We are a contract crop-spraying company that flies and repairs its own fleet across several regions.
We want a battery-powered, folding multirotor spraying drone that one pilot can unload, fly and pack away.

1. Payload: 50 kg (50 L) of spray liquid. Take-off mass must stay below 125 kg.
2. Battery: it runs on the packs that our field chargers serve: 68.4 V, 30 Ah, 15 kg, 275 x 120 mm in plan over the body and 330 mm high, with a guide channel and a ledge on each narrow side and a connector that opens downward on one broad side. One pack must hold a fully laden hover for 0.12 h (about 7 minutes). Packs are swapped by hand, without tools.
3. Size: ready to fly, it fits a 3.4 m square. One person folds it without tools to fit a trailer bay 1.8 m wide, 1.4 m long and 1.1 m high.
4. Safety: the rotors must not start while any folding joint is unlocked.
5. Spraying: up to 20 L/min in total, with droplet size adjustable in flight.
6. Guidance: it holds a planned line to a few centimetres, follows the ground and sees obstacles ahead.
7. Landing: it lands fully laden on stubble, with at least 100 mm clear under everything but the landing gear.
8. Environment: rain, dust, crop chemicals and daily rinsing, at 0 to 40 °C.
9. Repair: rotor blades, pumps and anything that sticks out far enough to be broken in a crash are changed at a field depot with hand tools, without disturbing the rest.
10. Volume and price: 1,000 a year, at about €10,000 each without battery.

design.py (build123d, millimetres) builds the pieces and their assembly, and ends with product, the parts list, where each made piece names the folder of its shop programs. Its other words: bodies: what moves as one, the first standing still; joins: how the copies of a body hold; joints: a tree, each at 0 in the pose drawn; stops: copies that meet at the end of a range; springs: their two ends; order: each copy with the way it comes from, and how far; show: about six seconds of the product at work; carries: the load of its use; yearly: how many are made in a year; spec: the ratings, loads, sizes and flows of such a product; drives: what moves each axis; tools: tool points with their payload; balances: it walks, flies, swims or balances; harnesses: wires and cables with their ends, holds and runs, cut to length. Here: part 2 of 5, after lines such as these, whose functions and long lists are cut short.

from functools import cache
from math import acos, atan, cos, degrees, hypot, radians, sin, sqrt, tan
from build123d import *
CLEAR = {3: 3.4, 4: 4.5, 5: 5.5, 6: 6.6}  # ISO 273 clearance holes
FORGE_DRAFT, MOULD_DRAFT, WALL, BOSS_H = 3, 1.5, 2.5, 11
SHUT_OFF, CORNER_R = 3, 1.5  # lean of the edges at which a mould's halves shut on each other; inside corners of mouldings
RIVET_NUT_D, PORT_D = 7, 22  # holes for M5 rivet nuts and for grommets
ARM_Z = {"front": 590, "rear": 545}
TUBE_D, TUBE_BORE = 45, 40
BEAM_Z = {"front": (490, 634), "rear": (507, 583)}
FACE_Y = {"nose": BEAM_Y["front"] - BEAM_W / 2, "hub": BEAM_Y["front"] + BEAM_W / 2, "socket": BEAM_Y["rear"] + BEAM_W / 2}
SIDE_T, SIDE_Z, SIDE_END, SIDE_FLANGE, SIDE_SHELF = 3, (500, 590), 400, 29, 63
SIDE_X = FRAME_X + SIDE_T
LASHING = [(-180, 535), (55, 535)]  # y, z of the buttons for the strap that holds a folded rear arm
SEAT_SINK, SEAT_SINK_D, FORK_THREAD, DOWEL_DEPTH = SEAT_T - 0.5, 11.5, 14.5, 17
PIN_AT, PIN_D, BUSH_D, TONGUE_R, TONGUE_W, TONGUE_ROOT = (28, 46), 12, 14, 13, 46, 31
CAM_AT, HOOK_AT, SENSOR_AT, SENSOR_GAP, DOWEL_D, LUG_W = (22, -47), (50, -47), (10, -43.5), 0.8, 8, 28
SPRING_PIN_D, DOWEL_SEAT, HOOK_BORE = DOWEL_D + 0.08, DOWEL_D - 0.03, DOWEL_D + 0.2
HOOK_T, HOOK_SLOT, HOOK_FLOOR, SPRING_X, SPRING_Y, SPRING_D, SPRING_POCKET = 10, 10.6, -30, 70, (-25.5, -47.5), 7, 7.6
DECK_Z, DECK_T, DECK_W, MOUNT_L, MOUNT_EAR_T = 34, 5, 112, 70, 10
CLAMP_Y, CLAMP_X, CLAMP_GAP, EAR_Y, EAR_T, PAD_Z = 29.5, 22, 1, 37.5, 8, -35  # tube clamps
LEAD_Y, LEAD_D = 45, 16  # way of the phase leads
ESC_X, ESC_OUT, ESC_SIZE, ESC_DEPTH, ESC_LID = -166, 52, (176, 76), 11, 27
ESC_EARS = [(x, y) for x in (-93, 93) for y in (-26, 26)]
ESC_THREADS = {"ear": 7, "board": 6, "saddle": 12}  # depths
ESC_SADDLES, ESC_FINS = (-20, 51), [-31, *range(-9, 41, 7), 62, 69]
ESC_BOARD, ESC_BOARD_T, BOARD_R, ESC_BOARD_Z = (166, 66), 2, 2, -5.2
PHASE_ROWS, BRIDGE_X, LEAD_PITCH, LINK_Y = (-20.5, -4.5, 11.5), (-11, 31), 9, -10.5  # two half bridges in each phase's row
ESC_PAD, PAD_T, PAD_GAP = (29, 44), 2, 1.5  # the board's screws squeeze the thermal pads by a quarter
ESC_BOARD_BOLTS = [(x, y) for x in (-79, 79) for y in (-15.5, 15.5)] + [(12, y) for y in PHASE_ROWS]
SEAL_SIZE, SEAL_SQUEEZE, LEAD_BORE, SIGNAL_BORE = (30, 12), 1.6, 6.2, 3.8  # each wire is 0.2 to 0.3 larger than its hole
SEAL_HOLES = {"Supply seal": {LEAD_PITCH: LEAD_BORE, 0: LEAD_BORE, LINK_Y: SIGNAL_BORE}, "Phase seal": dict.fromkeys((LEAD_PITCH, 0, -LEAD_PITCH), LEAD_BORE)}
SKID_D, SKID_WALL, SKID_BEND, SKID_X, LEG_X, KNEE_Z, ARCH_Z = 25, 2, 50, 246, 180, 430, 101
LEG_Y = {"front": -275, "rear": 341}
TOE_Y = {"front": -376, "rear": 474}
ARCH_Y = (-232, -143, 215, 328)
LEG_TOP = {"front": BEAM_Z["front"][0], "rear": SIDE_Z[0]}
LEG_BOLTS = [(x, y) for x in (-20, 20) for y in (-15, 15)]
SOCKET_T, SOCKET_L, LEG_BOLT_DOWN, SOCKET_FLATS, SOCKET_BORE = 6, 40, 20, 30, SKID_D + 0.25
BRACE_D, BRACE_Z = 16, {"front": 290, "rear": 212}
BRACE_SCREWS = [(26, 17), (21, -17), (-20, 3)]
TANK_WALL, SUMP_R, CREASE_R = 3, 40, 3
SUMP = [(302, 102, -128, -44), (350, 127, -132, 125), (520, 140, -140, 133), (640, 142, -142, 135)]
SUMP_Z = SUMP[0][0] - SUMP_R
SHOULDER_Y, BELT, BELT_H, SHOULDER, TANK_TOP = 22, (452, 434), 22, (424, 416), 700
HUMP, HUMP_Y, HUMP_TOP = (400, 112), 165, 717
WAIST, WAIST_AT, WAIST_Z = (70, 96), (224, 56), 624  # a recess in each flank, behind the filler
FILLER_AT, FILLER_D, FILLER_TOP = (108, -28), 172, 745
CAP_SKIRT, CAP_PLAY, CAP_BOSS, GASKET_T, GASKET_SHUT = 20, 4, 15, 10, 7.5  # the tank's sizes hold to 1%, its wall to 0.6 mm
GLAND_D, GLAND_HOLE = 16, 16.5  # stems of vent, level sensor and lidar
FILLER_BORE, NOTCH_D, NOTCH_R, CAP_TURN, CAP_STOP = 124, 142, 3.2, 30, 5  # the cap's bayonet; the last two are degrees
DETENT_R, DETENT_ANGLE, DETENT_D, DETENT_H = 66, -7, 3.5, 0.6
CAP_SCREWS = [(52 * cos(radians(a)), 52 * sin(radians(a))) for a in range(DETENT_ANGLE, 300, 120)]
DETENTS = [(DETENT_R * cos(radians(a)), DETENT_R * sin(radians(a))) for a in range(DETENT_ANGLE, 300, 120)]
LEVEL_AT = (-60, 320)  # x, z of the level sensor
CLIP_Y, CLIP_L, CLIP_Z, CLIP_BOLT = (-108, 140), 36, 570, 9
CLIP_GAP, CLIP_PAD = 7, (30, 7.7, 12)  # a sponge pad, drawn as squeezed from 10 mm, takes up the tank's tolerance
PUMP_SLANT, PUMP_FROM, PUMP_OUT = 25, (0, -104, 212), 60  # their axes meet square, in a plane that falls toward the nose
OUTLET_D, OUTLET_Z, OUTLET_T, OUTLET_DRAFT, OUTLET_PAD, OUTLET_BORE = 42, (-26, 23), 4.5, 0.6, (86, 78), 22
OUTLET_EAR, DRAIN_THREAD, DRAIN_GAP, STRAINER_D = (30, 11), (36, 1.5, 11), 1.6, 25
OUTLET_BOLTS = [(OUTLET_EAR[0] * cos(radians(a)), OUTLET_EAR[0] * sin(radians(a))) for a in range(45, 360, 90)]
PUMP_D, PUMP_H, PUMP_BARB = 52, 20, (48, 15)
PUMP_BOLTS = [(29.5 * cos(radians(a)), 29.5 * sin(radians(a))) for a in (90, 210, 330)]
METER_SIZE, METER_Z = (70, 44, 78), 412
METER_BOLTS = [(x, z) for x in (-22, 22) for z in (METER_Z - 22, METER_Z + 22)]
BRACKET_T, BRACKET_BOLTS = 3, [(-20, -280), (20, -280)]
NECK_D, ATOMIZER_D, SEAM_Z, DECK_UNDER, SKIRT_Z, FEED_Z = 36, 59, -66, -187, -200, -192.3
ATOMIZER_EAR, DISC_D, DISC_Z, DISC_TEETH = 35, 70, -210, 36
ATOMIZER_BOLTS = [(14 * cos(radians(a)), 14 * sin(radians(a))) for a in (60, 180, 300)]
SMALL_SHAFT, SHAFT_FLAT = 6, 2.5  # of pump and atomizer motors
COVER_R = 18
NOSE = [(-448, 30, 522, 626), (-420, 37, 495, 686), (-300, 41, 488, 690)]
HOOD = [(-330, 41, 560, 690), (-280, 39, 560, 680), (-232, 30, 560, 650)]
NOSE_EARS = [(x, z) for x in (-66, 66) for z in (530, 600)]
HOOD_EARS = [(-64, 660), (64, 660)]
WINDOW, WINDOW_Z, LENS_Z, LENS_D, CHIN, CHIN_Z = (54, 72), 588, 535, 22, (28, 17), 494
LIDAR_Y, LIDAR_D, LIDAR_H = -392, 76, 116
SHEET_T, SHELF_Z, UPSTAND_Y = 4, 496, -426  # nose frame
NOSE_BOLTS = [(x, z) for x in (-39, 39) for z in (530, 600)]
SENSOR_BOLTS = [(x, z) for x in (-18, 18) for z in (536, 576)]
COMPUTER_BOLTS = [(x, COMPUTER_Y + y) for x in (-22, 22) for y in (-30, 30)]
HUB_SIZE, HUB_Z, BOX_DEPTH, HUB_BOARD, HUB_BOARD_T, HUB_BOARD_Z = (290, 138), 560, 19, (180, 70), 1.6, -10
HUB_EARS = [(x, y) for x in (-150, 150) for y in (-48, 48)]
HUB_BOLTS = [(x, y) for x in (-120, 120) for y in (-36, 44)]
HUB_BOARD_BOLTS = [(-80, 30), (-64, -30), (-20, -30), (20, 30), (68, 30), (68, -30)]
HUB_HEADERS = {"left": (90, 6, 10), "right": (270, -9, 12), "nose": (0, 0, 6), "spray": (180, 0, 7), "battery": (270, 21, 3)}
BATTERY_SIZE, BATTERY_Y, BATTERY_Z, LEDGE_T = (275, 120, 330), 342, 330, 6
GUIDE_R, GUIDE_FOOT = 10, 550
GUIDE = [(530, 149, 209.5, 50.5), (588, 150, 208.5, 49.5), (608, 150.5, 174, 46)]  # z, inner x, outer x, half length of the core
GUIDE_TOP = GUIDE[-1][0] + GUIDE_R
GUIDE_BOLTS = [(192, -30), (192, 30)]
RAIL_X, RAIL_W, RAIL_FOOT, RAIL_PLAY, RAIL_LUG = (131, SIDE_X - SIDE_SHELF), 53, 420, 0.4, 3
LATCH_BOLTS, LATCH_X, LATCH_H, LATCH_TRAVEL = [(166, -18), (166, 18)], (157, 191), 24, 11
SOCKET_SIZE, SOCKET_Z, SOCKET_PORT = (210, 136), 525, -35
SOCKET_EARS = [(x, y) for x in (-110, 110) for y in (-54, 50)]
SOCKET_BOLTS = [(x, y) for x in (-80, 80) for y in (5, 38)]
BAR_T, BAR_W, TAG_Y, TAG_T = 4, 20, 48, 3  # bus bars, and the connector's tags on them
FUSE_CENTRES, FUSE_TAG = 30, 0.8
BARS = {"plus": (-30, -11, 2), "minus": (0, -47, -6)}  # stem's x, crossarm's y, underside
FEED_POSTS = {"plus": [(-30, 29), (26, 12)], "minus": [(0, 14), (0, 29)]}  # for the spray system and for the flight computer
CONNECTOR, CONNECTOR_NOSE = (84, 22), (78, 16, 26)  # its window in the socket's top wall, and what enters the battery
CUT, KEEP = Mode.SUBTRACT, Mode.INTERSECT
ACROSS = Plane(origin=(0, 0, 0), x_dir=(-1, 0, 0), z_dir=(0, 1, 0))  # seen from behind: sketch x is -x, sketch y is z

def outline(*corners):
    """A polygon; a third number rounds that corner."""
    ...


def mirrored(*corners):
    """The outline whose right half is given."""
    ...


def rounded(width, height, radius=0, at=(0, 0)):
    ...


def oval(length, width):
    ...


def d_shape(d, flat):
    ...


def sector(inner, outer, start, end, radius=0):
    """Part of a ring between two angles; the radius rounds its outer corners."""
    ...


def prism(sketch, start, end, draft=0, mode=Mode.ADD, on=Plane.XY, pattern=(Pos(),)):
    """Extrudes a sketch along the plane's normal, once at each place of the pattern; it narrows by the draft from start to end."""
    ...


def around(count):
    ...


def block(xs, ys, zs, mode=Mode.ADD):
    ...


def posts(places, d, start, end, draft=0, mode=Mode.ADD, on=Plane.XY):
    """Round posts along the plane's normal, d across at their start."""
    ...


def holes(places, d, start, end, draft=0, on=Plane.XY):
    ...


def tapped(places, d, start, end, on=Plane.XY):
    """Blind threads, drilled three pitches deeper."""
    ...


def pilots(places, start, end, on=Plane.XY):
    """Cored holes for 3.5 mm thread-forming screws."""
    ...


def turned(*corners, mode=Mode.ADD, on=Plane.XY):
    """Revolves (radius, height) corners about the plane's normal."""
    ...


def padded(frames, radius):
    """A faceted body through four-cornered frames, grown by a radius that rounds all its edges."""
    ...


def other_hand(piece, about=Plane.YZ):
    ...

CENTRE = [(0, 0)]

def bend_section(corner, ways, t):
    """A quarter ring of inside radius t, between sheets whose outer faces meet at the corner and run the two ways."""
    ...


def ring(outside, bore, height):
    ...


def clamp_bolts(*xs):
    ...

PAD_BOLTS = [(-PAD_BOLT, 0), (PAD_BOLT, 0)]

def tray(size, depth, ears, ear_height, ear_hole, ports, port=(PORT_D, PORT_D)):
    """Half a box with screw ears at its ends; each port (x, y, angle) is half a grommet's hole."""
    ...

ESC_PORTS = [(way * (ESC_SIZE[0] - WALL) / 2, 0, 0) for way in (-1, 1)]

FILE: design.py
HUB_PORTS = [(way * (HUB_SIZE[0] - WALL) / 2, 0, 0) for way in (-1, 1)] + [(0, way * (HUB_SIZE[1] - WALL) / 2, 90) for way in (1, -1)]
SOCKET_PORTS = [(way * (SOCKET_SIZE[0] - WALL) / 2, SOCKET_PORT, 0) for way in (-1, 1)]


def controller_casting():
    """The fins stand in the rotor's downwash between case and tube; two saddles sit on the tube"""
    floor, foot = -ESC_DEPTH, CLAMP_GAP - ESC_OUT
    with BuildPart() as p:
        tray(ESC_SIZE, ESC_DEPTH, ESC_EARS, ESC_THREADS["ear"], 0, ESC_PORTS, SEAL_SIZE)
        posts(ESC_BOARD_BOLTS, 7.6, floor + 1, ESC_BOARD_Z, 3)
        posts(ESC_BOARD_BOLTS, 7.6, floor + 1, floor - 5, 3)
        prism(rounded(BRIDGE_X[1] - BRIDGE_X[0] + ESC_PAD[0] + 1, ESC_PAD[1] + 1, 2, (sum(BRIDGE_X) / 2, PHASE_ROWS[1])), floor + 1, ESC_BOARD_Z - PAD_GAP, 3)
        prism(rounded(2.6, 60, 1.2), floor + 1, floor - 15, MOULD_DRAFT, pattern=[Pos(x, 0) for x in ESC_FINS])
        prism(rounded(4.6, 2 * CLAMP_Y), floor + 1, foot + 6, 1, pattern=[Pos(x, 0) for x in ESC_SADDLES])
        posts(clamp_bolts(*ESC_SADDLES), 10, floor + 2, foot, 1)
        holes([(0, -ESC_OUT)], TUBE_D, -80, 80, on=Plane.YZ)
    return p.part


def make_controller_case():
    with BuildPart() as p:
        add(controller_casting())
        holes(ESC_EARS, 3, -ESC_THREADS["ear"], 0)
        tapped(ESC_BOARD_BOLTS, 3, ESC_BOARD_Z, ESC_BOARD_Z - ESC_THREADS["board"])
        tapped(clamp_bolts(*ESC_SADDLES), 5, CLAMP_GAP - ESC_OUT, CLAMP_GAP - ESC_OUT + ESC_THREADS["saddle"])
    return p.part


def make_controller_lid():
    with BuildPart() as p:
        tray(ESC_SIZE, ESC_LID, ESC_EARS, 3, CLEAR[3], ESC_PORTS, SEAL_SIZE)
    return p.part


def lead_seal(bores):
    """Case and lid squeeze it, and it grips each wire in a hole of its own"""
    length, width = SEAL_SIZE
    with BuildPart() as p:
        prism(oval(length + SEAL_SQUEEZE, width + SEAL_SQUEEZE), -WALL / 2, WALL / 2)
        for way in (1, -1):
            prism(oval(length + 3, width + 3), way * WALL / 2, way * 3)
        for place, bore in bores.items():
            holes([(place, 0)], bore, -3, 3)
    return p.part


def make_supply_seal():
    return lead_seal(SEAL_HOLES["Supply seal"])


def make_phase_seal():
    return lead_seal(SEAL_HOLES["Phase seal"])


def bare_board(size, thickness, bolts, pegs=()):
    with BuildPart() as p:
        prism(rounded(*size, BOARD_R), 0, thickness)
        holes(bolts, 3.2, 0, thickness)
        if pegs:
            holes(pegs, 3, 0, thickness)
    return p.part


def make_controller_board():
    return bare_board(ESC_BOARD, ESC_BOARD_T, ESC_BOARD_BOLTS)


def header_place(name):
    """The middle of a header's mouth, with y pointing out of it."""
    turn, along, _ = HUB_HEADERS[name]
    return Rot(0, 0, turn) * Pos(along, HUB_BOARD[turn % 180 == 0] / 2)


def make_hub_board():
    """With the peg holes of its Micro-Fit 3.0 headers"""
    pegs = [tuple((header_place(name) * Pos(way * (1.5 * columns - 3.64), -4.6)).position)[:2]
            for name, (*_, columns) in HUB_HEADERS.items() for way in ((1, -1) if columns > 3 else (0,))]
    return bare_board(HUB_BOARD, HUB_BOARD_T, HUB_BOARD_BOLTS, pegs)


def make_hub_box():
    with BuildPart() as p:
        tray(HUB_SIZE, BOX_DEPTH, HUB_EARS, BOSS_H, 0, HUB_PORTS)
        pilots(HUB_EARS, 0, -BOSS_H)
        posts(HUB_BOARD_BOLTS, 7, 1 - BOX_DEPTH, HUB_BOARD_Z, MOULD_DRAFT)
        holes(HUB_BOARD_BOLTS, 2.3, HUB_BOARD_Z, 2 - BOX_DEPTH)
        holes(HUB_BOLTS, CLEAR[5], -BOX_DEPTH, 0)
    return p.part


def make_hub_lid():
    with BuildPart() as p:
        tray(HUB_SIZE, BOX_DEPTH, HUB_EARS, 3, 3.8, HUB_PORTS)
    return p.part


def bar_posts(pole):
    """Four screw posts for the motor controllers, two for the hub's feeds and one for the connector."""
    stem, arm, _ = BARS[pole]
    return [(x, arm + y) for x in (-26, 26) for y in (7, -7)] + FEED_POSTS[pole] + [(stem, TAG_Y)]


FUSE_POSTS = [(x + way * FUSE_CENTRES, y, BARS["plus"][2] + BAR_T) for (x, y), way in zip(FEED_POSTS["plus"], (-1, 1))]
SOCKET_POSTS = [(*at, BARS[pole][2]) for pole in BARS for at in bar_posts(pole)] + FUSE_POSTS


def connector_notch():
    top = SOCKET_SIZE[1] / 2
    prism(mirrored((CONNECTOR[0] / 2 + 0.3, 1), (CONNECTOR[0] / 2, -CONNECTOR[1] / 2)), -top - 1, -top + 5, mode=CUT, on=Plane.XZ)


def make_socket_housing():
    with BuildPart() as p:
        tray(SOCKET_SIZE, BOX_DEPTH, SOCKET_EARS, BOSS_H, 0, SOCKET_PORTS)
        pilots(SOCKET_EARS, 0, -BOSS_H)
        for *at, top in SOCKET_POSTS:
            posts([at], 11.4, 1 - BOX_DEPTH, top, 1)
            holes([at], 6, top, top - 8)
            holes([at], 5.6, top - 8, WALL - BOX_DEPTH, 1)
        holes(SOCKET_BOLTS, CLEAR[5], -BOX_DEPTH, 0)
        connector_notch()
    return p.part


def make_socket_lid():
    with BuildPart() as p:
        tray(SOCKET_SIZE, BOX_DEPTH, SOCKET_EARS, 3, 3.8, SOCKET_PORTS)
        connector_notch()
        block((-3, 3), (-SOCKET_SIZE[1] / 2 - 1, -SOCKET_SIZE[1] / 2 + 5), (-1.5, 0), CUT)  # drain
    return p.part


def bus_bar(pole):
    """A tee; the plus bar has an ear for the flight computer's fuse"""
    stem, arm, _ = BARS[pole]
    left, right, top, (x, y) = stem - BAR_W / 2, stem + BAR_W / 2, TAG_Y + 9, FEED_POSTS["plus"][1]
    ear = [(36, y + 7, 3), (x - 9, y + 7, 3), (x - 9, arm + 15, 2)] if pole == "plus" else [(36, arm + 15, 3)]
    with BuildPart() as p:
        prism(outline((-46, arm - 15, 3), (36, arm - 15, 3), *ear, (right, arm + 15, 2), (right, top, 3), (left, top, 3), (left, arm + 15, 2), (-46, arm + 15, 3)), 0, BAR_T)
        holes(bar_posts(pole), CLEAR[5], 0, BAR_T)
    return p.part


def make_plus_bus_bar():
    return bus_bar("plus")


def make_minus_bus_bar():
    return bus_bar("minus")


def guide_body(inset=0):
    return padded([[(x0, -y, z), (x1, -y, z), (x1, y, z), (x0, y, z)] for z, x0, x1, y in GUIDE], GUIDE_R - inset)


def guide_slots():
    """For the side beam and for the battery rail."""
    lean = tan(radians(SHUT_OFF))
    beam, rail, half = (SIDE_Z[1] - GUIDE_FOOT) * lean, (GUIDE_TOP + 1 - GUIDE_FOOT) * lean, RAIL_W / 2 + 0.5
    with BuildPart() as p:
        prism(outline((148 - beam, GUIDE_FOOT), (148, SIDE_Z[1]), (SIDE_X + 0.3, SIDE_Z[1]), (SIDE_X + 0.3 + beam, GUIDE_FOOT)), -70, 70, on=Plane.XZ)
        prism(mirrored((half + rail, GUIDE_FOOT), (half, GUIDE_TOP + 1)), 100, RAIL_X[1] + 1, on=Plane.YZ)
    return p.part


def make_battery_guide():
    """Caps the side beam's end, round the battery rail and the pillars of the latch."""
    with BuildPart() as room:
        add(guide_body(WALL))
        holes(GUIDE_BOLTS, 17, SIDE_Z[1], GUIDE_TOP, -MOULD_DRAFT)
        fillet(room.edges(Select.NEW), CORNER_R)
    with BuildPart() as wells:
        posts(GUIDE_BOLTS, 12, SIDE_Z[1] + WALL, GUIDE_TOP, -1)
        fillet(wells.edges().group_by(Axis.Z)[0], WALL / 2)
    with BuildPart() as p:
        add(guide_body())
        add([room.part, wells.part], mode=CUT)
        holes(GUIDE_BOLTS, CLEAR[5], SIDE_Z[1], SIDE_Z[1] + WALL)
        holes(LATCH_BOLTS, 10, GUIDE_TOP - WALL, GUIDE_TOP)
        block((100, 250), (-70, 70), (500, GUIDE_FOOT), CUT)
        add(guide_slots(), mode=CUT)
    return p.part


RAIL_RIBS = (RAIL_FOOT, 460, SIDE_Z[0], 545, SIDE_Z[1], GUIDE_TOP - RAIL_LUG)


def rail_moulding():
    """The battery slides down it and rests its ledge on it. Its lug lies on the side beam's upper shelf, and the lower shelf holds its middle"""
    (face, back), half, tip, (low, high) = RAIL_X, RAIL_W / 2, LATCH_BOLTS[0][0] + 8, (SIDE_Z[1], SIDE_Z[1] + RAIL_LUG + 0.1)
    with BuildPart() as lug:
        prism(mirrored((half, low), (half, GUIDE_TOP), (half - WALL, GUIDE_TOP), (half - WALL, high, WALL / 2)), back, tip, 0.6, on=Plane.YZ)
        prism(outline((back, low), (tip, low), (tip, high + 1), (back, GUIDE_TOP - 6)), -half, half, mode=KEEP, on=Plane.XZ)
    with BuildPart() as pockets:
        for low, high in zip(RAIL_RIBS, RAIL_RIBS[1:]):
            prism(rounded(RAIL_W - 2 * WALL, high - low - RAIL_LUG, 2, (0, (high + low + RAIL_LUG) / 2)), back, face + WALL, 0.6, on=Plane.YZ)
        fillet(pockets.edges().group_by(Axis.X)[0], CORNER_R)
    with BuildPart() as p:
        prism(rounded(RAIL_W, GUIDE_TOP - RAIL_FOOT, 4, (0, (GUIDE_TOP + RAIL_FOOT) / 2)), back, face, 0.6, on=Plane.YZ)
        fillet(p.edges().group_by(Axis.X)[0], WALL)
        add(pockets.part, mode=CUT)
        add(lug.part)
    return p.part


def make_battery_rail():
    with BuildPart() as p:
        add(rail_moulding())
        holes(LATCH_BOLTS, CLEAR[5], SIDE_Z[1], SIDE_Z[1] + RAIL_LUG)
    return p.part


# ---------------------------------------------------------------- nose

def cover_body(rows, inset=0):
    return padded([[(-x, y, z0), (x, y, z0), (x, y, z1), (-x, y, z1)] for y, x, z0, z1 in rows], COVER_R - inset)


ROOF_SLOPE = degrees(atan((NOSE[2][3] - NOSE[1][3]) / (NOSE[2][0] - NOSE[1][0])))
LIDAR_SEAT = Pos(0, NOSE[1][0], NOSE[1][3]) * Rot(ROOF_SLOPE, 0, 0) * Pos(0, LIDAR_Y - NOSE[1][0], COVER_R)


def cover_ears(places, width, start, end):
    for x, z in places:
        prism(rounded(width + 8, width, width / 2 - 0.1, (x - (4 if x > 0 else -4), z)), start, end, MOULD_DRAFT, on=ACROSS)


def nose_moulding():
    rim, tip = FACE_Y["nose"], NOSE[0][0] - COVER_R
    with BuildPart() as p:
        add(cover_body(NOSE))
        cover_ears(NOSE_EARS, 14, rim, rim - 3)
        cover_ears(HOOD_EARS, 9, rim, rim - 3)
        posts(HOOD_EARS, 7.6, rim - 3, rim - BOSS_H, MOULD_DRAFT, on=ACROSS)
        add(cover_body(NOSE, WALL), mode=CUT)
        block((-100, 100), (rim, 0), (400, 800), CUT)
        prism(rounded(*WINDOW, 8, (0, WINDOW_Z)), tip, tip + 5, mode=CUT, on=ACROSS)
        holes([(0, LENS_Z)], LENS_D, tip, tip + 5, on=ACROSS)
        prism(rounded(CHIN[0] + 2, CHIN[1] + 2, 5, (0, CHIN_Z)), tip, NOSE[1][0], 0.6, CUT, ACROSS)
        holes(NOSE_EARS, CLEAR[5], rim, rim - 3, on=ACROSS)
        pilots(HOOD_EARS, rim, rim - BOSS_H, ACROSS)
    return p.part


def make_nose_cover():
    with BuildPart() as p:
        add(nose_moulding())
        holes(CENTRE, GLAND_HOLE, 1, -5, on=Plane(LIDAR_SEAT))
    return p.part


def under_hood():
    """All that lies below the hood's lower edge, which falls with the mould's shut-off and just clears the crossbeam."""
    rim, top = FACE_Y["nose"], BEAM_Z["front"][1]
    edge = [(y, top + (FACE_Y["hub"] - y) * tan(radians(SHUT_OFF))) for y in (rim, rim + 200)]
    with BuildPart() as p:
        prism(outline((rim, 500), *edge, (rim + 200, 500)), -150, 150, on=Plane.YZ)
    return p.part


def make_nose_hood():
    """Covers the loom between nose and hub."""
    rim = FACE_Y["nose"]
    with BuildPart() as p:
        add(cover_body(HOOD))
        cover_ears(HOOD_EARS, 9, rim, rim + 3)
        add(cover_body(HOOD, WALL), mode=CUT)
        block((-100, 100), (-400, rim), (400, 800), CUT)
        add(under_hood(), mode=CUT)
        holes(HOOD_EARS, 3.8, rim, rim + 3, on=ACROSS)
    return p.part


def make_nose_frame():
    """A shelf for the flight computer with an upstand for the front sensors"""
    back, front, bend = FACE_Y["nose"], UPSTAND_Y, 2 * SHEET_T
    with BuildPart() as p:
        prism(mirrored((28, front + bend), (28, front + 14), (48, back - 30, 10), (48, back - bend)), SHELF_Z, SHELF_Z + SHEET_T)
        for y, way, half, top in ((back, -1, 48, 616), (front, 1, 28, 584)):
            prism(bend_section((y, SHELF_Z), (way, 1), SHEET_T), -half, half, on=Plane.YZ)
            prism(mirrored((half, SHELF_Z + bend), (half, top, 6)), y, y + way * SHEET_T, on=ACROSS)
        holes(NOSE_BOLTS, CLEAR[5], back, back - SHEET_T, on=ACROSS)
        holes([(0, ARM_Z["front"])], 30, back, back - SHEET_T, on=ACROSS)
        holes(SENSOR_BOLTS, CLEAR[4], front, front + SHEET_T, on=ACROSS)
        holes(COMPUTER_BOLTS, CLEAR[4], SHELF_Z, SHELF_Z + SHEET_T)
    return p.part


# ---------------------------------------------------------------- landing gear

def on_skid(y, z):
    """A point in the left skid's leaning plane."""
    return Vector(SKID_X + (LEG_X - SKID_X) * (z - SKID_D / 2) / (KNEE_Z - SKID_D / 2), y, z)


SKID_CORNERS = [Vector(LEG_X, LEG_Y["front"], LEG_TOP["front"] - 1), on_skid(LEG_Y["front"], KNEE_Z), on_skid(TOE_Y["front"], SKID_D / 2),
                *[on_skid(y, z) for y, z in zip(ARCH_Y, (SKID_D / 2, ARCH_Z, ARCH_Z, SKID_D / 2))],
                on_skid(TOE_Y["rear"], SKID_D / 2), on_skid(LEG_Y["rear"], KNEE_Z), Vector(LEG_X, LEG_Y["rear"], LEG_TOP["rear"] - 1)]
SKID_BOLTS = [(LEG_Y[end], LEG_TOP[end] - LEG_BOLT_DOWN) for end in LEG_Y]


def leg_line(end):
    """Where the brace meets the left leg, and the leg's upward direction."""
    toe = on_skid(TOE_Y[end], SKID_D / 2)
    up = (on_skid(LEG_Y[end], KNEE_Z) - toe).normalized()
    return toe + up * ((BRACE_Z[end] - toe.Z) / up.Z), up


@cache
def make_left_skid():
    with BuildPart() as p:
        with BuildLine():
            start = SKID_CORNERS[0]
            for before, corner, after in zip(SKID_CORNERS, SKID_CORNERS[1:], SKID_CORNERS[2:]):
                into, out = (corner - before).normalized(), (after - corner).normalized()
                setback = SKID_BEND * tan(radians(into.get_angle(out) / 2))
                Line(start, corner - into * setback)
                TangentArc(corner - into * setback, corner + out * setback, tangent=into)
                start = corner + out * setback
            Line(start, SKID_CORNERS[-1])
        with BuildSketch(Plane(SKID_CORNERS[0])):
            Circle(SKID_D / 2)
            Circle(SKID_D / 2 - SKID_WALL, mode=CUT)
        sweep()
        holes(SKID_BOLTS, CLEAR[5], LEG_X - 20, LEG_X + 20, on=Plane.YZ)
    return p.part


def make_right_skid():
    return other_hand(make_left_skid())


BRACE_WALL = 1.5
BRACE_L = {end: round(2 * leg_line(end)[0].X - 34) for end in BRACE_Z}
LEG_LEAN = 90 - degrees(acos(-(leg_line("front")[1].X + leg_line("rear")[1].X) / 2))


def make_front_brace():
    return ring(BRACE_D, BRACE_D - 2 * BRACE_WALL, BRACE_L["front"])


def make_rear_brace():
    return ring(BRACE_D, BRACE_D - 2 * BRACE_WALL, BRACE_L["rear"])


TEE_GAP, TEE_WALL, TEE_NECK = 0.3, 3, 11.5
TEE_LEG = Plane.XZ.rotated((0, 0, -LEG_LEAN))


def tee_bores(wall=0):
    with BuildPart() as p:
        posts(CENTRE, SKID_D + 2 * wall, -40, 40, on=TEE_LEG)
        posts(CENTRE, BRACE_D + 2 * wall, 0, 60, on=Plane.YZ)
    return p.part


def tee_half(way):
    """Half a gusseted tee, with the brace along +x and the leg near y."""
    plan = outline((-12, 31, 2), (20, 27, 4), (33, 22, 6), (46, TEE_NECK, 10), (58, TEE_NECK, 2), (58, -TEE_NECK, 2), (42, -TEE_NECK, 10),
                   (27, -23, 6), (12, -31, 4), (-20.5, -26, 2), (-18, -7, 3), (-26, -2, 4), (-25, 9, 4), (-15, 13, 3))
    block((-30, 60), (-35, 35), (0, way * (TEE_GAP + TEE_WALL)))
    add(tee_bores(TEE_WALL))
    prism(plan, way * TEE_GAP, way * 17, MOULD_DRAFT, KEEP)
    if way < 0:
        posts(BRACE_SCREWS, 7.6, -TEE_WALL, -BOSS_H, MOULD_DRAFT)
    add(tee_bores(), mode=CUT)


def make_brace_clamp():
    with BuildPart() as p:
        tee_half(-1)
        pilots(BRACE_SCREWS, 0, -BOSS_H)
    return p.part


def make_brace_clamp_cap():
    with BuildPart() as p:
        tee_half(1)
        holes(BRACE_SCREWS, 3.8, 0, 5)
    return p.part


def leg_socket_forging():
    with BuildPart() as p:
        prism(rounded(54, 44, 7), 1, -SOCKET_T, FORGE_DRAFT)
        turned((0, -1), (19.5, -1), (19.5, -SOCKET_T), (17.3, -SOCKET_T, 2), (15.4, -SOCKET_L, 1.5), (0, -SOCKET_L))
    return p.part


def make_leg_socket():
    with BuildPart() as p:
        add(leg_socket_forging())
        block((-30, 30), (-30, 30), (0, 2), CUT)
        holes(CENTRE, SOCKET_BORE, 0, -SOCKET_L)
        holes(LEG_BOLTS, CLEAR[5], 0, -SOCKET_T)
        for way in (1, -1):
            holes([(0, -LEG_BOLT_DOWN)], SEAT_SINK_D, way * SOCKET_FLATS / 2, way * 20, on=Plane.YZ)
        holes([(0, -LEG_BOLT_DOWN)], CLEAR[5], -20, 20, on=Plane.YZ)
    return p.part


# ---------------------------------------------------------------- spray system

def cushion(size, radius, y, foot, top, draft, edges, inset):
    """A drafted block of the tank, with its lower and upper edges rounded."""
    with BuildPart() as p:
        prism(rounded(size[0] - 2 * inset, size[1] - 2 * inset, radius - inset, (0, y)), foot + inset, top - inset, draft)
        for level, edge in zip((0, -1), edges):
            if edge:
                fillet(p.edges().group_by(Axis.Z)[level], edge - inset)
    return p.part


def shoulder(inset):
    with BuildPart() as p:
        add(cushion(SHOULDER, 50, SHOULDER_Y, TANK_PARTING, TANK_TOP, 3, (0, 32), inset))
        add([Pos(side * WAIST_AT[0], 0) * cushion(WAIST, 32, WAIST_AT[1], WAIST_Z, HUMP_TOP, -3, (24, 0), -inset) for side in (1, -1)], mode=CUT)
        fillet(p.edges(Select.NEW), 6 - inset)
    return p.part


OUTLET = Pos(PUMP_FROM) * Rot(PUMP_SLANT, 0, 0) * Rot(0, 0, 225)  # x runs to the right pump, y to the left one


def outlet_pad(inset):
    """The sump's lowest point, with a slanted seat for the outlet"""
    seat = Plane(OUTLET).offset(OUTLET_Z[1])
    with BuildPart() as p:
        prism(rounded(OUTLET_PAD[0] + 2 - 2 * inset, OUTLET_PAD[1] + 2 - 2 * inset, 35 - inset, (0, seat.origin.Y)), SUMP_Z + 25, SUMP_Z - 70, 1)
        split(bisect_by=seat.offset(inset))
        fillet(p.faces().filter_by(seat).edges(), 6 - inset)
    return p.part


TANK_PARTING = SIDE_Z[1] + 6


@cache
def tank_body(inset=0):
    """The tank's skin, or with an inset the room inside it."""
    with BuildPart() as p:
        add(padded([[(-x, y0, z), (x, y0, z), (x, y1, z), (-x, y1, z)] for z, x, y0, y1 in SUMP], SUMP_R - inset))
        block((-250, 250), (-250, 250), (TANK_PARTING + 5, 800), CUT)
        add(cushion(BELT, 60, SHOULDER_Y, SIDE_Z[1], SIDE_Z[1] + BELT_H, 2, (6, 6), inset))
        fillet(p.edges(Select.NEW), CREASE_R + inset)
        add(shoulder(inset))
        fillet(p.edges(Select.NEW), CREASE_R + inset)
        add(cushion(HUMP, 40, HUMP_Y, TANK_TOP - 50, HUMP_TOP, 3, (0, 24), inset))
        fillet(p.edges(Select.NEW), CREASE_R + inset)
        neck = (FILLER_D - CAP_PLAY) / 2 - inset
        turned((0, TANK_TOP - 40), (neck + 4, TANK_TOP - 40), (neck + 2, FILLER_TOP - 26), (neck, FILLER_TOP - 20), (neck, FILLER_TOP - inset, 6 - inset),
               (0, FILLER_TOP - inset), on=Plane(FILLER_AT))
        fillet(p.edges(Select.NEW), CREASE_R + inset)
        add(outlet_pad(inset))
        fillet(p.edges(Select.NEW), CREASE_R + inset)
    return p.part


SUMP_LEAN = degrees(atan((SUMP[0][2] - SUMP[1][2]) / (SUMP[1][0] - SUMP[0][0])))
LEVEL_SEAT = Pos(LEVEL_AT[0], SUMP[0][2], SUMP[0][0]) * Rot(90 + SUMP_LEAN, 0, 0) * Pos(0, LEVEL_AT[1] - SUMP[0][0], SUMP_R)


def bayonet_notch():
    return sector(FILLER_BORE / 2 - 8, NOTCH_D / 2, 0, CAP_TURN + CAP_STOP, NOTCH_R)


def make_tank():
    with BuildPart() as p:
        add(tank_body())
        holes([FILLER_AT], FILLER_BORE, FILLER_TOP - 10, FILLER_TOP)
        prism(bayonet_notch(), FILLER_TOP - 10, FILLER_TOP, mode=CUT, on=Plane(FILLER_AT), pattern=around(3))
        holes(DETENTS, DETENT_D, FILLER_TOP - 10, FILLER_TOP, on=Plane(FILLER_AT))
        for places, d in ((CENTRE, OUTLET_BORE), (OUTLET_BOLTS, RIVET_NUT_D)):
            holes(places, d, OUTLET_Z[1] - 1, OUTLET_Z[1] + TANK_WALL + 1, on=Plane(OUTLET))
        holes(CENTRE, PORT_D, 1, -10, on=Plane(LEVEL_SEAT))
        add(tank_body(TANK_WALL), mode=CUT)
    return p.part


def make_tank_cap():
    """Its ceiling is z = 0."""
    r = FILLER_D / 2
    with BuildPart() as p:
        turned((GLAND_HOLE / 2, 0), (r, 0), (r + 0.2, -CAP_SKIRT), (r + 3.6, -CAP_SKIRT), (r + 3, 3, 3), (r - 14, 3), (r - 14.2, 5, 0.6), (r - 16, 5, 0.6), (r - 16.2, 3),
               (GLAND_HOLE / 2, 3))
        prism(rounded(7, 3, 1.4, (r + 4.5, 0)), -CAP_SKIRT, -0.5, 1, pattern=around(24))
        posts(CAP_SCREWS, 7.6, 0, -CAP_BOSS, 1)
        pilots(CAP_SCREWS, -CAP_BOSS, 0)
    return p.part


def make_bayonet_ring():
    """Three cams drop through the filler's notches and ride under its lip, squeezing the gasket, until their stops meet it and their pips click into it"""
    lip, bore, inner, outer = -GASKET_SHUT - TANK_WALL, FILLER_BORE / 2 - 0.25, DETENT_R - 1.7, DETENT_R + 1.7
    with BuildPart() as cam:
        prism(sector(inner, outer, 3 - CAP_TURN, CAP_STOP), -CAP_BOSS, lip, 0.6)
        prism(outline((-13, lip), (-32, lip - 4), (-32, lip + 1), (-13, lip + 1)), 50, 70, mode=CUT, on=Plane.YZ)
        prism(sector(inner + 0.1, outer - 0.1, 0, CAP_STOP), -CAP_BOSS, lip + TANK_WALL, 0.6)
        posts(DETENTS[:1], 3, lip, lip + DETENT_H, 40)
        prism(sector(bore - 1, outer, 3 - CAP_TURN, CAP_STOP), -CAP_BOSS - 3, -CAP_BOSS)
    with BuildPart() as p:
        turned((46, -CAP_BOSS - 3), (bore + 0.1, -CAP_BOSS - 3), (bore - 0.05, -4), (bore - 1.9, -4), (bore - 2.1, -CAP_BOSS), (46, -CAP_BOSS))
        add([turn * cam.part for turn in around(3)])
        holes(CAP_SCREWS, 3.8, -CAP_BOSS - 3, -CAP_BOSS)
    return p.part


GASKET = (FILLER_D + 2, NOTCH_D + 4)  # closed-cell fluororubber sponge, cut oversize to stay in the cap


def make_cap_gasket():
    return ring(*GASKET, GASKET_T)


def tank_clip_section():
    """From the side beam's web, round the tank's belt and on to its top"""
    out, top, under = BELT[0] / 2 - SIDE_X + CLIP_GAP, SIDE_Z[1] + BELT_H - CLIP_Z + 0.3, SIDE_Z[1] - CLIP_Z
    return outline((0, -9, 0.5), (3, -9, 0.5), (3, under - 12, 2), (out + 3, under, 5), (out + 3, top + 3, 5), (4, top + 3, 1), (4, top, 1), (out, top, 2),
                   (out, under + 1.7, 2), (0, under - 10.3, 5))


def make_tank_clip():
    with BuildPart() as p:
        prism(tank_clip_section(), -CLIP_L / 2, CLIP_L / 2, on=Plane.YZ)
        holes([(-CLIP_BOLT, 0), (CLIP_BOLT, 0)], CLEAR[5], 0, 3, on=ACROSS)
    return p.part


METER_BACK = FACE_Y["hub"]


def make_meter_bracket():
    top, bend = BEAM_Z["front"][0], 2 * BRACKET_T
    with BuildPart() as p:
        prism(mirrored((32, METER_Z - 32, 6), (32, top - bend)), METER_BACK, METER_BACK - BRACKET_T, on=ACROSS)
        prism(bend_section((METER_BACK, top), (-1, -1), BRACKET_T), -32, 32, on=Plane.YZ)
        prism(mirrored((32, BRACKET_BOLTS[0][1] - 12, 6), (32, METER_BACK - bend)), top, top - BRACKET_T)
        holes(BRACKET_BOLTS, CLEAR[5], top, top - BRACKET_T)
        holes(METER_BOLTS, CLEAR[4], METER_BACK, METER_BACK - BRACKET_T, on=ACROSS)
    return p.part


INLET_D, INLET_BORE, INLET_L, INLET_GROOVE, BRANCH_D = 18, 13, 10, (21, 2.8), 18
LEAD_IN, LEAD_IN_ANGLE, SEAL_EDGE_R, GROOVE_R = 1.8, 20, 0.5, 0.3  # the O-ring's way in and its groove's corners, to ISO 3601-2
LEAD_IN_FLARE = LEAD_IN * tan(radians(LEAD_IN_ANGLE))

BRANCHES = [Plane(Vector(way) * PUMP_OUT, x_dir=(0, 0, 1), z_dir=way) for way in ((0, 1, 0), (1, 0, 0))]
OUTLET_RING, OUTLET_GROOVE = (30, 3), 2.3


def outlet_ear():
    reach, width = OUTLET_EAR
    return Rot(0, 0, 45) * rounded(24, width, width / 2 - 0.1, (reach + width / 2 - 12, 0))


def under_ears():
    """The room under the ears, which widens toward the parting."""
    with BuildPart() as p:
        prism(outlet_ear(), OUTLET_Z[1] - OUTLET_T, 0, -SHUT_OFF, pattern=around(4))
    return p.part


def branch_coring():
    """The way to a pump, the socket for its inlet and O-ring, and its screw holes."""
    seat, depth, socket = INLET_GROOVE[0] / 2, LEAD_IN + INLET_GROOVE[1], INLET_D / 2 + 0.15
    with BuildPart() as p:
        turned((0, 10 - PUMP_OUT), (INLET_BORE / 2 - 0.3, 10 - PUMP_OUT), (INLET_BORE / 2 + 0.1, -INLET_L - 0.5), (socket - 0.1, -INLET_L - 0.5), (socket, -depth),
               (seat, -depth, GROOVE_R), (seat, -LEAD_IN, SEAL_EDGE_R), (seat + LEAD_IN_FLARE, 0, SEAL_EDGE_R), (seat + 2, 0), (seat + 2, 1), (0, 1))
        posts(PUMP_BOLTS, CLEAR[4], 0, -OUTLET_T, OUTLET_DRAFT)
    return p.part


def outlet_moulding():
    """A strainer bowl under the sump, with a flanged branch for each pump"""
    (foot, top), bowl, ring = OUTLET_Z, (DRAIN_THREAD[0] - DRAIN_THREAD[1]) / 2, OUTLET_RING[0] / 2
    pad, under = OUTLET_D / 2 + 0.1, top - OUTLET_T
    with BuildPart() as flange:
        for way in (1, -1):
            prism(rounded(100, 2 * OUTLET_T), 0, way * 40, OUTLET_DRAFT, on=Plane.YZ)
        prism(mirrored((0, 40, 6), (35.5, -19, 5), (0, -23, 20)), -OUTLET_T, 0, mode=KEEP)
        turned((0, -18), (BRANCH_D / 2, -18), (13, -13), (13, 0), (0, 0))
        fillet([edge for edge in flange.edges(Select.NEW) if edge.center().Z < -1], CORNER_R)
    with BuildPart() as pads:  # under the ears the draft runs the other way
        turned((0, 0), (pad, 0), (pad + under * tan(radians(OUTLET_DRAFT)), under, CORNER_R), (pad + 4, under), (pad + 4, top), (0, top))
        add(under_ears(), mode=KEEP)
    with BuildPart() as p:
        for end in OUTLET_Z:
            posts(CENTRE, OUTLET_D, 0, end, OUTLET_DRAFT, on=Plane.XY.rotated((0, 0, 180)))
        for on in BRANCHES:
            posts(CENTRE, BRANCH_D, 10 - PUMP_OUT, -INLET_L, on=on)
            fillet(p.edges(Select.NEW), CORNER_R)
        prism(outlet_ear(), under, top, 1, pattern=around(4))
        add([pads.part, *[on.location * flange.part for on in BRANCHES]])
        add([on.location * branch_coring() for on in BRANCHES], mode=CUT)
        turned((0, foot), (bowl, foot), (bowl - 0.45, under, CORNER_R), (STRAINER_D / 2 + 0.7, under), (STRAINER_D / 2 + 0.1, top - 3), (STRAINER_D / 2 + 0.1, top),
               (0, top), mode=CUT)
        turned((ring - 0.3, top), (ring - 0.3, top - OUTLET_GROOVE, GROOVE_R), (ring + 3.6, top - OUTLET_GROOVE, GROOVE_R), (ring + 3.6, top), mode=CUT)
        holes(OUTLET_BOLTS, CLEAR[5] + 0.1, top, top - OUTLET_T, OUTLET_DRAFT)
    return p.part


def make_tank_outlet():
    d, _, length = DRAIN_THREAD
    with BuildPart() as p:
        add(outlet_moulding())
        holes(CENTRE, d, OUTLET_Z[0], OUTLET_Z[0] + length + 3)
    return p.part


SPOUT_D, BARB_D, BARB_BORE, BARB_L = 11, 9.8, 6.2, 16  # for hose of 8 mm bore
SPOUT = Plane((*PUMP_BARB, PUMP_H / 2), x_dir=(0, 1, 0), z_dir=(1, 0, 0))


def pump_chamber():
    with BuildPart() as p:
        turned((0, -INLET_L), (INLET_BORE / 2, -INLET_L), (INLET_BORE / 2 + 0.3, WALL, 1), (PUMP_D / 2 - 3.2, WALL, 1.5), (PUMP_D / 2 - 2.9, PUMP_H), (0, PUMP_H))
    return p.part


def pump_outlet():
    with BuildPart() as p:
        posts([(PUMP_BARB[1], PUMP_H / 2)], BARB_BORE, PUMP_BARB[0], 5, 0.6, on=Plane.YZ)
    return p.part


def make_pump_casing():
    """Liquid comes in along the axis and leaves by the tangential spout; the spigot's nose is tapered to pass its O-ring"""
    spigot = INLET_D / 2 - 0.1
    with BuildPart() as p:
        for face in (0, PUMP_H):
            posts(CENTRE, PUMP_D, PUMP_H / 2, face, 1)
            posts(PUMP_BOLTS, 9, PUMP_H / 2, face, 1)
        turned((0, 0), (INLET_D / 2, 0), (spigot, LEAD_IN - INLET_L, SEAL_EDGE_R), (spigot - LEAD_IN_FLARE, -INLET_L, SEAL_EDGE_R), (0, -INLET_L))
        barbs = [corner for z in (-10, -5) for corner in ((BARB_D / 2 - 0.6, z), (BARB_D / 2, z))]
        turned((0, -PUMP_BARB[0]), (SPOUT_D / 2, -PUMP_BARB[0]), (SPOUT_D / 2, -BARB_L - 2), (BARB_D / 2 - 0.6, -BARB_L), *barbs, (BARB_D / 2 - 0.6, 0), (0, 0), on=SPOUT)
        add([pump_chamber(), pump_outlet()], mode=CUT)
        holes(PUMP_BOLTS, 4.7, PUMP_H, 0, 0.6)
    return p.part


IMPELLER_D, IMPELLER_Z, IMPELLER_NOSE = 42, (4, 18.5), 9


def shaft_socket(mouth, nose):
    """For a shaft with a flat; a screw through the hub's nose holds it."""
    prism(d_shape(SMALL_SHAFT + 0.26, SHAFT_FLAT + 0.13), mouth, nose + 2, 0.6, CUT)
    holes(CENTRE, CLEAR[3], nose, nose + 2)


def make_pump_impeller():
    """Six swept vanes on a disc"""
    tip, back = IMPELLER_Z
    with BuildPart() as p:
        posts(CENTRE, IMPELLER_D, back, back - 2)
        posts(CENTRE, 11, back - 2, IMPELLER_NOSE, MOULD_DRAFT)
        prism(rounded(14, 2, 0.9, (12.5, -5.5)), back - 2, tip, 1, pattern=around(6))
        shaft_socket(back, IMPELLER_NOSE)
    return p.part


ATOMIZER_EARS = [(0, ATOMIZER_EAR), (0, -ATOMIZER_EAR)]
LEAD_PORT, FEED_MOUTH, FEED_END, FEED_THREAD = 9, 30, 4, 10


def atomizer_ears(way):
    for x, y in ATOMIZER_EARS:
        prism(rounded(14, 18, 4.4, (x, y * 30.5 / ATOMIZER_EAR)), SEAM_Z, SEAM_Z + 3 * way, MOULD_DRAFT)


def neck_body(inset=0):
    top, r = NECK_D / 2 - inset, ATOMIZER_D / 2 - inset
    with BuildPart() as p:
        turned((0, -inset), (top, -inset, 3.2 - inset), (top + 1, -24 - 0.2 * inset, 20), (r - 0.4, -52 - 0.2 * inset, 20), (r, SEAM_Z), (0, SEAM_Z))
    return p.part


def make_atomizer_neck():
    with BuildPart() as p:
        add(neck_body())
        atomizer_ears(1)
        posts(ATOMIZER_EARS, 7.6, SEAM_Z + 3, SEAM_Z + BOSS_H, MOULD_DRAFT)
        add(neck_body(WALL), mode=CUT)
        holes(PAD_BOLTS, CLEAR[4], 0, -WALL)
        pilots(ATOMIZER_EARS, SEAM_Z, SEAM_Z + BOSS_H)
        holes([(0, SEAM_Z)], LEAD_PORT, 20, 35, on=Plane.YZ)
    return p.part


def make_neck_plate():
    """Backs the neck's top, so that a knock does not tear out its screws"""
    with BuildPart() as p:
        posts(CENTRE, NECK_D - 7, 0, SHEET_T)
        holes(PAD_BOLTS, CLEAR[4], 0, SHEET_T)
    return p.part


def atomizer_skin():
    with BuildPart() as p:
        posts(CENTRE, ATOMIZER_D, SEAM_Z, SKIRT_Z, 0.8)
    return p.part


def atomizer_feed():
    with BuildPart() as p:
        posts([(0, FEED_Z)], FEED_THREAD - 1, FEED_MOUTH, FEED_END, 0.6, on=Plane.YZ)
    return p.part


def atomizer_moulding():
    """The motor stands dry on the deck; under it a duct leads the liquid to the disc's hub"""
    with BuildPart() as duct:
        prism(mirrored((7.2, FEED_Z - 7.2, 7.1), (7.7, DECK_UNDER + 1)), FEED_END, 30, on=Plane.YZ)
        prism(rounded(15.6, 30), SKIRT_Z, DECK_UNDER + 1, MOULD_DRAFT, CUT)
    with BuildPart() as chamber:
        posts(CENTRE, 50.4, SKIRT_Z, DECK_UNDER, 1)
        add(duct.part, mode=CUT)
        fillet(chamber.edges().group_by(Axis.Z)[-1].sort_by_distance((0, 0, DECK_UNDER))[1:], WALL / 2)  # all but the duct's mouth
    with BuildPart() as motor_room:
        posts(CENTRE, ATOMIZER_D - 2 * WALL, SEAM_Z, DECK_UNDER + 3, 0.8)
        fillet(motor_room.edges().group_by(Axis.Z)[0], CORNER_R)
    with BuildPart() as p:
        add(atomizer_skin())
        atomizer_ears(-1)
        add([motor_room.part, chamber.part, atomizer_feed()], mode=CUT)
        holes(CENTRE, 14.2, DECK_UNDER, DECK_UNDER + 3)
        holes(ATOMIZER_BOLTS, CLEAR[3], DECK_UNDER, DECK_UNDER + 3)
        holes(ATOMIZER_EARS, 3.8, SEAM_Z, SEAM_Z - 3)
        holes([(0, SEAM_Z)], LEAD_PORT, 20, 35, on=Plane.YZ)
    return p.part


def make_atomizer_body():
    with BuildPart() as p:
        add(atomizer_moulding())
        holes([(0, FEED_Z)], FEED_THREAD, FEED_END, FEED_MOUTH, on=Plane.YZ)  # M10 x 1 for the inlet valve
    return p.part


def make_atomizer_disc():
    """A shallow dish; the teeth on its rim break the film into droplets."""
    r = DISC_D / 2
    with BuildPart() as p:
        turned((0, DISC_Z), (14, DISC_Z), (r - 6, DISC_Z + 3), (r, DISC_Z + 3), (r, DISC_Z + 5), (r - 6, DISC_Z + 5), (14, DISC_Z + 2), (5.5, DISC_Z + 2, 1.5),
               (5.2, DISC_Z + 14), (0, DISC_Z + 14))
        posts([((r - 2) * cos(radians(a)), (r - 2) * sin(radians(a))) for a in range(0, 360, 360 // DISC_TEETH)], 2.4, DISC_Z + 5, DISC_Z + 9, 6)
        shaft_socket(DISC_Z + 14, DISC_Z)
    return p.part


# ---------------------------------------------------------------- bought parts

def hexagon(across_flats):
    with BuildSketch() as s:
        RegularPolygon(across_flats / 2, 6, major_radius=False)
    return s.sketch


def shank(d, length):
    return (0, -length), (0.38 * d, -length), (d / 2, 0.12 * d - length), (d / 2, 0)


@cache
def cap_screw(d, length):
    """ISO 4762"""
    head, key = {3: (5.5, 2.5), 4: (7, 3), 5: (8.5, 4), 6: (10, 5)}[d]
    with BuildPart() as p:
        turned(*shank(d, length), (head / 2, 0), (head / 2, 0.9 * d), (0.45 * head, d), (0, d))
        prism(hexagon(key), 0.45 * d, d, mode=CUT)
    return p.part


@cache
def button_screw(d, length):
    """ISO 7380"""
    with BuildPart() as p:
        turned(*shank(d, length), (0.95 * d, 0), (0.95 * d, 0.08 * d), (0.75 * d, 0.33 * d), (0.38 * d, 0.55 * d), (0, 0.55 * d))
        prism(hexagon(0.6 * d), 0.22 * d, 0.55 * d, mode=CUT)
    return p.part


@cache
def tapping_screw(d, length):
    with BuildPart() as p:
        turned((0, -length), (0.1 * d, -length), (d / 2, 0.8 * d - length), (d / 2, 0), (0.945 * d, 0), (0.945 * d, 0.48 * d), (0.63 * d, 0.83 * d), (0, 0.83 * d))
        prism(rounded(d, 0.22 * d), 0.4 * d, 0.83 * d, mode=CUT, pattern=(Pos(), Rot(0, 0, 90)))
    return p.part


def shoulder_screw(d, length):
    """ISO 7379"""
    head, height, thread, tail, key = {10: (16, 7, 8, 13, 5), 12: (18, 9, 10, 16, 6)}[d]
    r = d / 2 - 0.02
    with BuildPart() as p:
        turned(*[(x, z - length) for x, z in shank(thread, tail)], (r, -length), (r, 0), (head / 2, 0), (head / 2, height - 0.8), (head / 2 - 0.8, height), (0, height))
        prism(hexagon(key), height - 4, height, mode=CUT)
    return p.part


@cache
def locknut(d):
    """ISO 10511"""
    flats, steel, height = {4: (7, 3.2, 5), 5: (8, 4.7, 6.2), 8: (13, 6.8, 9.2), 10: (16, 8.4, 11.4)}[d]
    with BuildPart() as p:
        prism(hexagon(flats), 0, steel)
        posts(CENTRE, 0.94 * flats, steel, height, 20)
        holes(CENTRE, d, 0, height)
    return p.part


def backnut(d, flats, height=8):
    with BuildPart() as p:
        prism(hexagon(flats), 0, height)
        holes(CENTRE, d, 0, height)
    return p.part


def lathe_part(*corners):
    with BuildPart() as p:
        turned(*corners)
    return p.part


def dowel(d, length):
    """ISO 2338"""
    return lathe_part((0, 0), (0.4 * d, 0), (d / 2, 0.1 * d), (d / 2, length - 0.1 * d), (0.4 * d, length), (0, length))


def spring_pin(length):
    """ISO 8750, coiled; it is 8.4 across when free, and grips in a drilled hole."""
    r = SPRING_PIN_D / 2
    return lathe_part((2.4, 0), (3.6, 0), (r, 1.5), (r, length - 1.5), (3.6, length), (2.4, length))


def set_screw(d, length):
    """ISO 4026"""
    with BuildPart() as p:
        turned(*shank(d, length), (0, 0))
        prism(hexagon(d / 2), -0.6 * d, 0, mode=CUT)
    return p.part


SENSOR_NUT, SENSOR_L = (LUG_W - HOOK_T) / 2 - SENSOR_GAP, 20


def make_lock_sensor():
    with BuildPart() as p:
        posts(CENTRE, 5, 0, SENSOR_L)
        prism(hexagon(7), SENSOR_NUT, SENSOR_NUT + 2.5)
    return p.part


def threaded_sleeve(outside, d, length):
    """A flush rivet nut or an insert, from z = 0 down."""
    return lathe_part((d / 2, 0), (outside / 2, 0), (outside / 2, -length), (d / 2, -length))


def make_closed_rivet_nut():
    """As set: its shank swells in the hole, and bulges behind the tank's wall."""
    r = RIVET_NUT_D / 2 + 0.03
    return lathe_part((2.5, 0), (r, 0), (r, -TANK_WALL), (r + 1.5, -TANK_WALL - 0.3), (r + 1.5, -TANK_WALL - 1.2), (r, -TANK_WALL - 1.5), (r, -11),
                      (0, -11), (0, -10), (2.5, -10))


def make_hinge_bush():
    bore, r = PIN_D / 2 + 0.02, BUSH_D / 2 + 0.03
    return lathe_part((bore, -16), (r, -16), (r, 0), (10, 0), (10, 1), (bore, 1))


def make_lead_bush():
    """Lines the way of the phase leads through motor base and deck"""
    r, foot = LEAD_D / 2, -DECK_T - 0.5
    return lathe_part((r - 1, foot), (r - 0.2, foot), (r - 0.2, 0), (r, 0), (r + 0.3, 2), (r, 2), (r, 3), (r + 1.5, 3), (r + 1.5, 4), (r - 1, 4))


def make_grommet(bore, groove=PORT_D, wall=WALL):
    r, face = groove / 2, wall / 2
    return lathe_part((bore / 2, -3, 1), (r + 1, -3, 1), (r + 1, -face), (r, -face), (r, face), (r + 1.5, face), (r + 1.5, 3, 1), (bore / 2, 3, 1))


SOCKET_BACK, SOCKET_HALF, ARM_THREAD, ARM_FLAT, JAM_NUT_T = 22, 17, 25, 11.8, 4
PLUG_Z, PLUG_AXIS, PLUG_TAIL = SIDE_T + JAM_NUT_T + 1, 31, 28


def make_arm_socket():
    """Its potted back lies in the side beam, with the power leads aft and the signal leads ahead; a flat keeps it from turning."""
    with BuildPart() as p:
        prism(rounded(2 * SOCKET_HALF, 30, 6), -SOCKET_BACK, 0)
        prism(d_shape(ARM_THREAD, ARM_FLAT), 0, PLUG_Z + 9)
        holes(CENTRE, 20, 0, PLUG_Z + 9)
    return p.part


def make_arm_plug():
    with BuildPart() as p:
        turned((0, PLUG_Z - 2), (9.9, PLUG_Z - 2), (9.9, PLUG_Z + 9), (ARM_THREAD / 2, PLUG_Z + 9), (ARM_THREAD / 2, PLUG_Z), (16, PLUG_Z, 1), (16, PLUG_Z + 12, 1),
               (13, PLUG_Z + 12), (13, PLUG_AXIS + 14, 3), (0, PLUG_AXIS + 14))
        posts([(0, PLUG_AXIS)], 21, 0, PLUG_TAIL, 3, on=Plane.YZ)
    return p.part


GRIP_RING = [(PORT_D / 2, -4.5), (PORT_D / 2 + 0.4, -2.5), (PORT_D / 2, -2.5), (PORT_D / 2, 0)]


def make_sleeve_grommet():
    return lathe_part((9.5, -8.5), (PORT_D / 2, -8.5), *GRIP_RING, (13.5, 0), (13.5, 1.5), (8.5, 1.5), (6, -2), (6, -4))


def make_sleeve_plug():
    return lathe_part((0, 0), (9.5, 0), (9.5, -5), (PORT_D / 2, -5), *GRIP_RING, (13.5, 0), (13, 1.5), (0, 2))


STRAP_RUBBER = 2.5


def make_arm_strap():
    """Stowed along the side beam. Its rear eye is unbuttoned, led round the folded rear arm and hung on the front button"""
    (front, z), (rear, _) = LASHING
    with BuildPart() as p:
        prism(rounded(rear - front + 24, 18, 8, ((front + rear) / 2, z)), 0, STRAP_RUBBER, on=Plane.YZ)
        holes(LASHING, 7.6, 0, STRAP_RUBBER, on=Plane.YZ)
    return p.part


def make_strap_button():
    with BuildPart() as p:
        turned(*shank(5, 10), (4, 0), (4, 5.5), (7, 5.5), (7, 8.5, 2), (0, 8.5))
        prism(hexagon(3), 5.5, 8.5, mode=CUT)
    return p.part


def make_clip_pad():
    with BuildPart() as p:
        Box(*CLIP_PAD)
    return p.part


def make_tank_buffer():
    return lathe_part(*shank(5, 10), (10, 0), (10, 15, 1), (0, 15))


def make_fuse():
    with BuildPart() as p:
        prism(rounded(FUSE_CENTRES + 11, 12, 3, (FUSE_CENTRES / 2, 0)), 0, FUSE_TAG)
        prism(rounded(16, 12, 1, (FUSE_CENTRES / 2, 0)), 0, 7)
        holes([(0, 0), (FUSE_CENTRES, 0)], CLEAR[5], 0, FUSE_TAG)
    return p.part


def make_battery_connector():
    """Its nose floats 2 mm each way in a sealed frame, on laminated tags, and carries the BMS's data and presence pins beside the blades."""
    top, (length, width), (*nose, height) = SOCKET_SIZE[1] / 2, CONNECTOR, CONNECTOR_NOSE
    with BuildPart() as p:
        prism(rounded(length, width), top - 4, top, on=ACROSS)
        for start, end in ((top, top + 3), (top - WALL - 0.6, top - 7)):
            prism(rounded(length + 6, width + 4, 2), start, end, on=ACROSS)
        prism(rounded(*nose, 4), top, top + height - 5, on=ACROSS)
        prism(rounded(*nose, 4), top + height - 5, top + height, 30, on=ACROSS)
        for stem, _, under in BARS.values():
            prism(rounded(BAR_W, 26, 3, (stem, TAG_Y + 4)), under + BAR_T, under + BAR_T + TAG_T)
            holes([(stem, TAG_Y)], CLEAR[5], under, under + 10)
            prism(rounded(BAR_W, 4, at=(-stem, 0)), top + 6, top + height, mode=CUT, on=ACROSS)
        holes([(x, 0) for x in (-32, -28, -24, -20)], 2, top + 16, top + height, on=ACROSS)
    return p.part


LATCH_BOLT_Z, LATCH_STEM_X = (GUIDE_TOP + LEDGE_T + 0.3, GUIDE_TOP + LATCH_H - 5), 170


def make_latch_body():
    (inner, outer), (low, high) = LATCH_X, LATCH_BOLT_Z
    with BuildPart() as p:
        prism(rounded(outer - inner, 50, 5, (sum(LATCH_X) / 2, 0)), GUIDE_TOP, GUIDE_TOP + 3)
        prism(rounded(outer - inner, 25, 3, (sum(LATCH_X) / 2, 0)), GUIDE_TOP, GUIDE_TOP + LATCH_H)
        block((inner, outer - 2), (-9.1, 9.1), (low - 0.1, high + 0.1), CUT)
        block((LATCH_STEM_X - 3, LATCH_STEM_X + 3 + LATCH_TRAVEL), (-4.1, 4.1), (high, GUIDE_TOP + LATCH_H), CUT)
        holes(LATCH_BOLTS, CLEAR[5], GUIDE_TOP, GUIDE_TOP + 3)
    return p.part
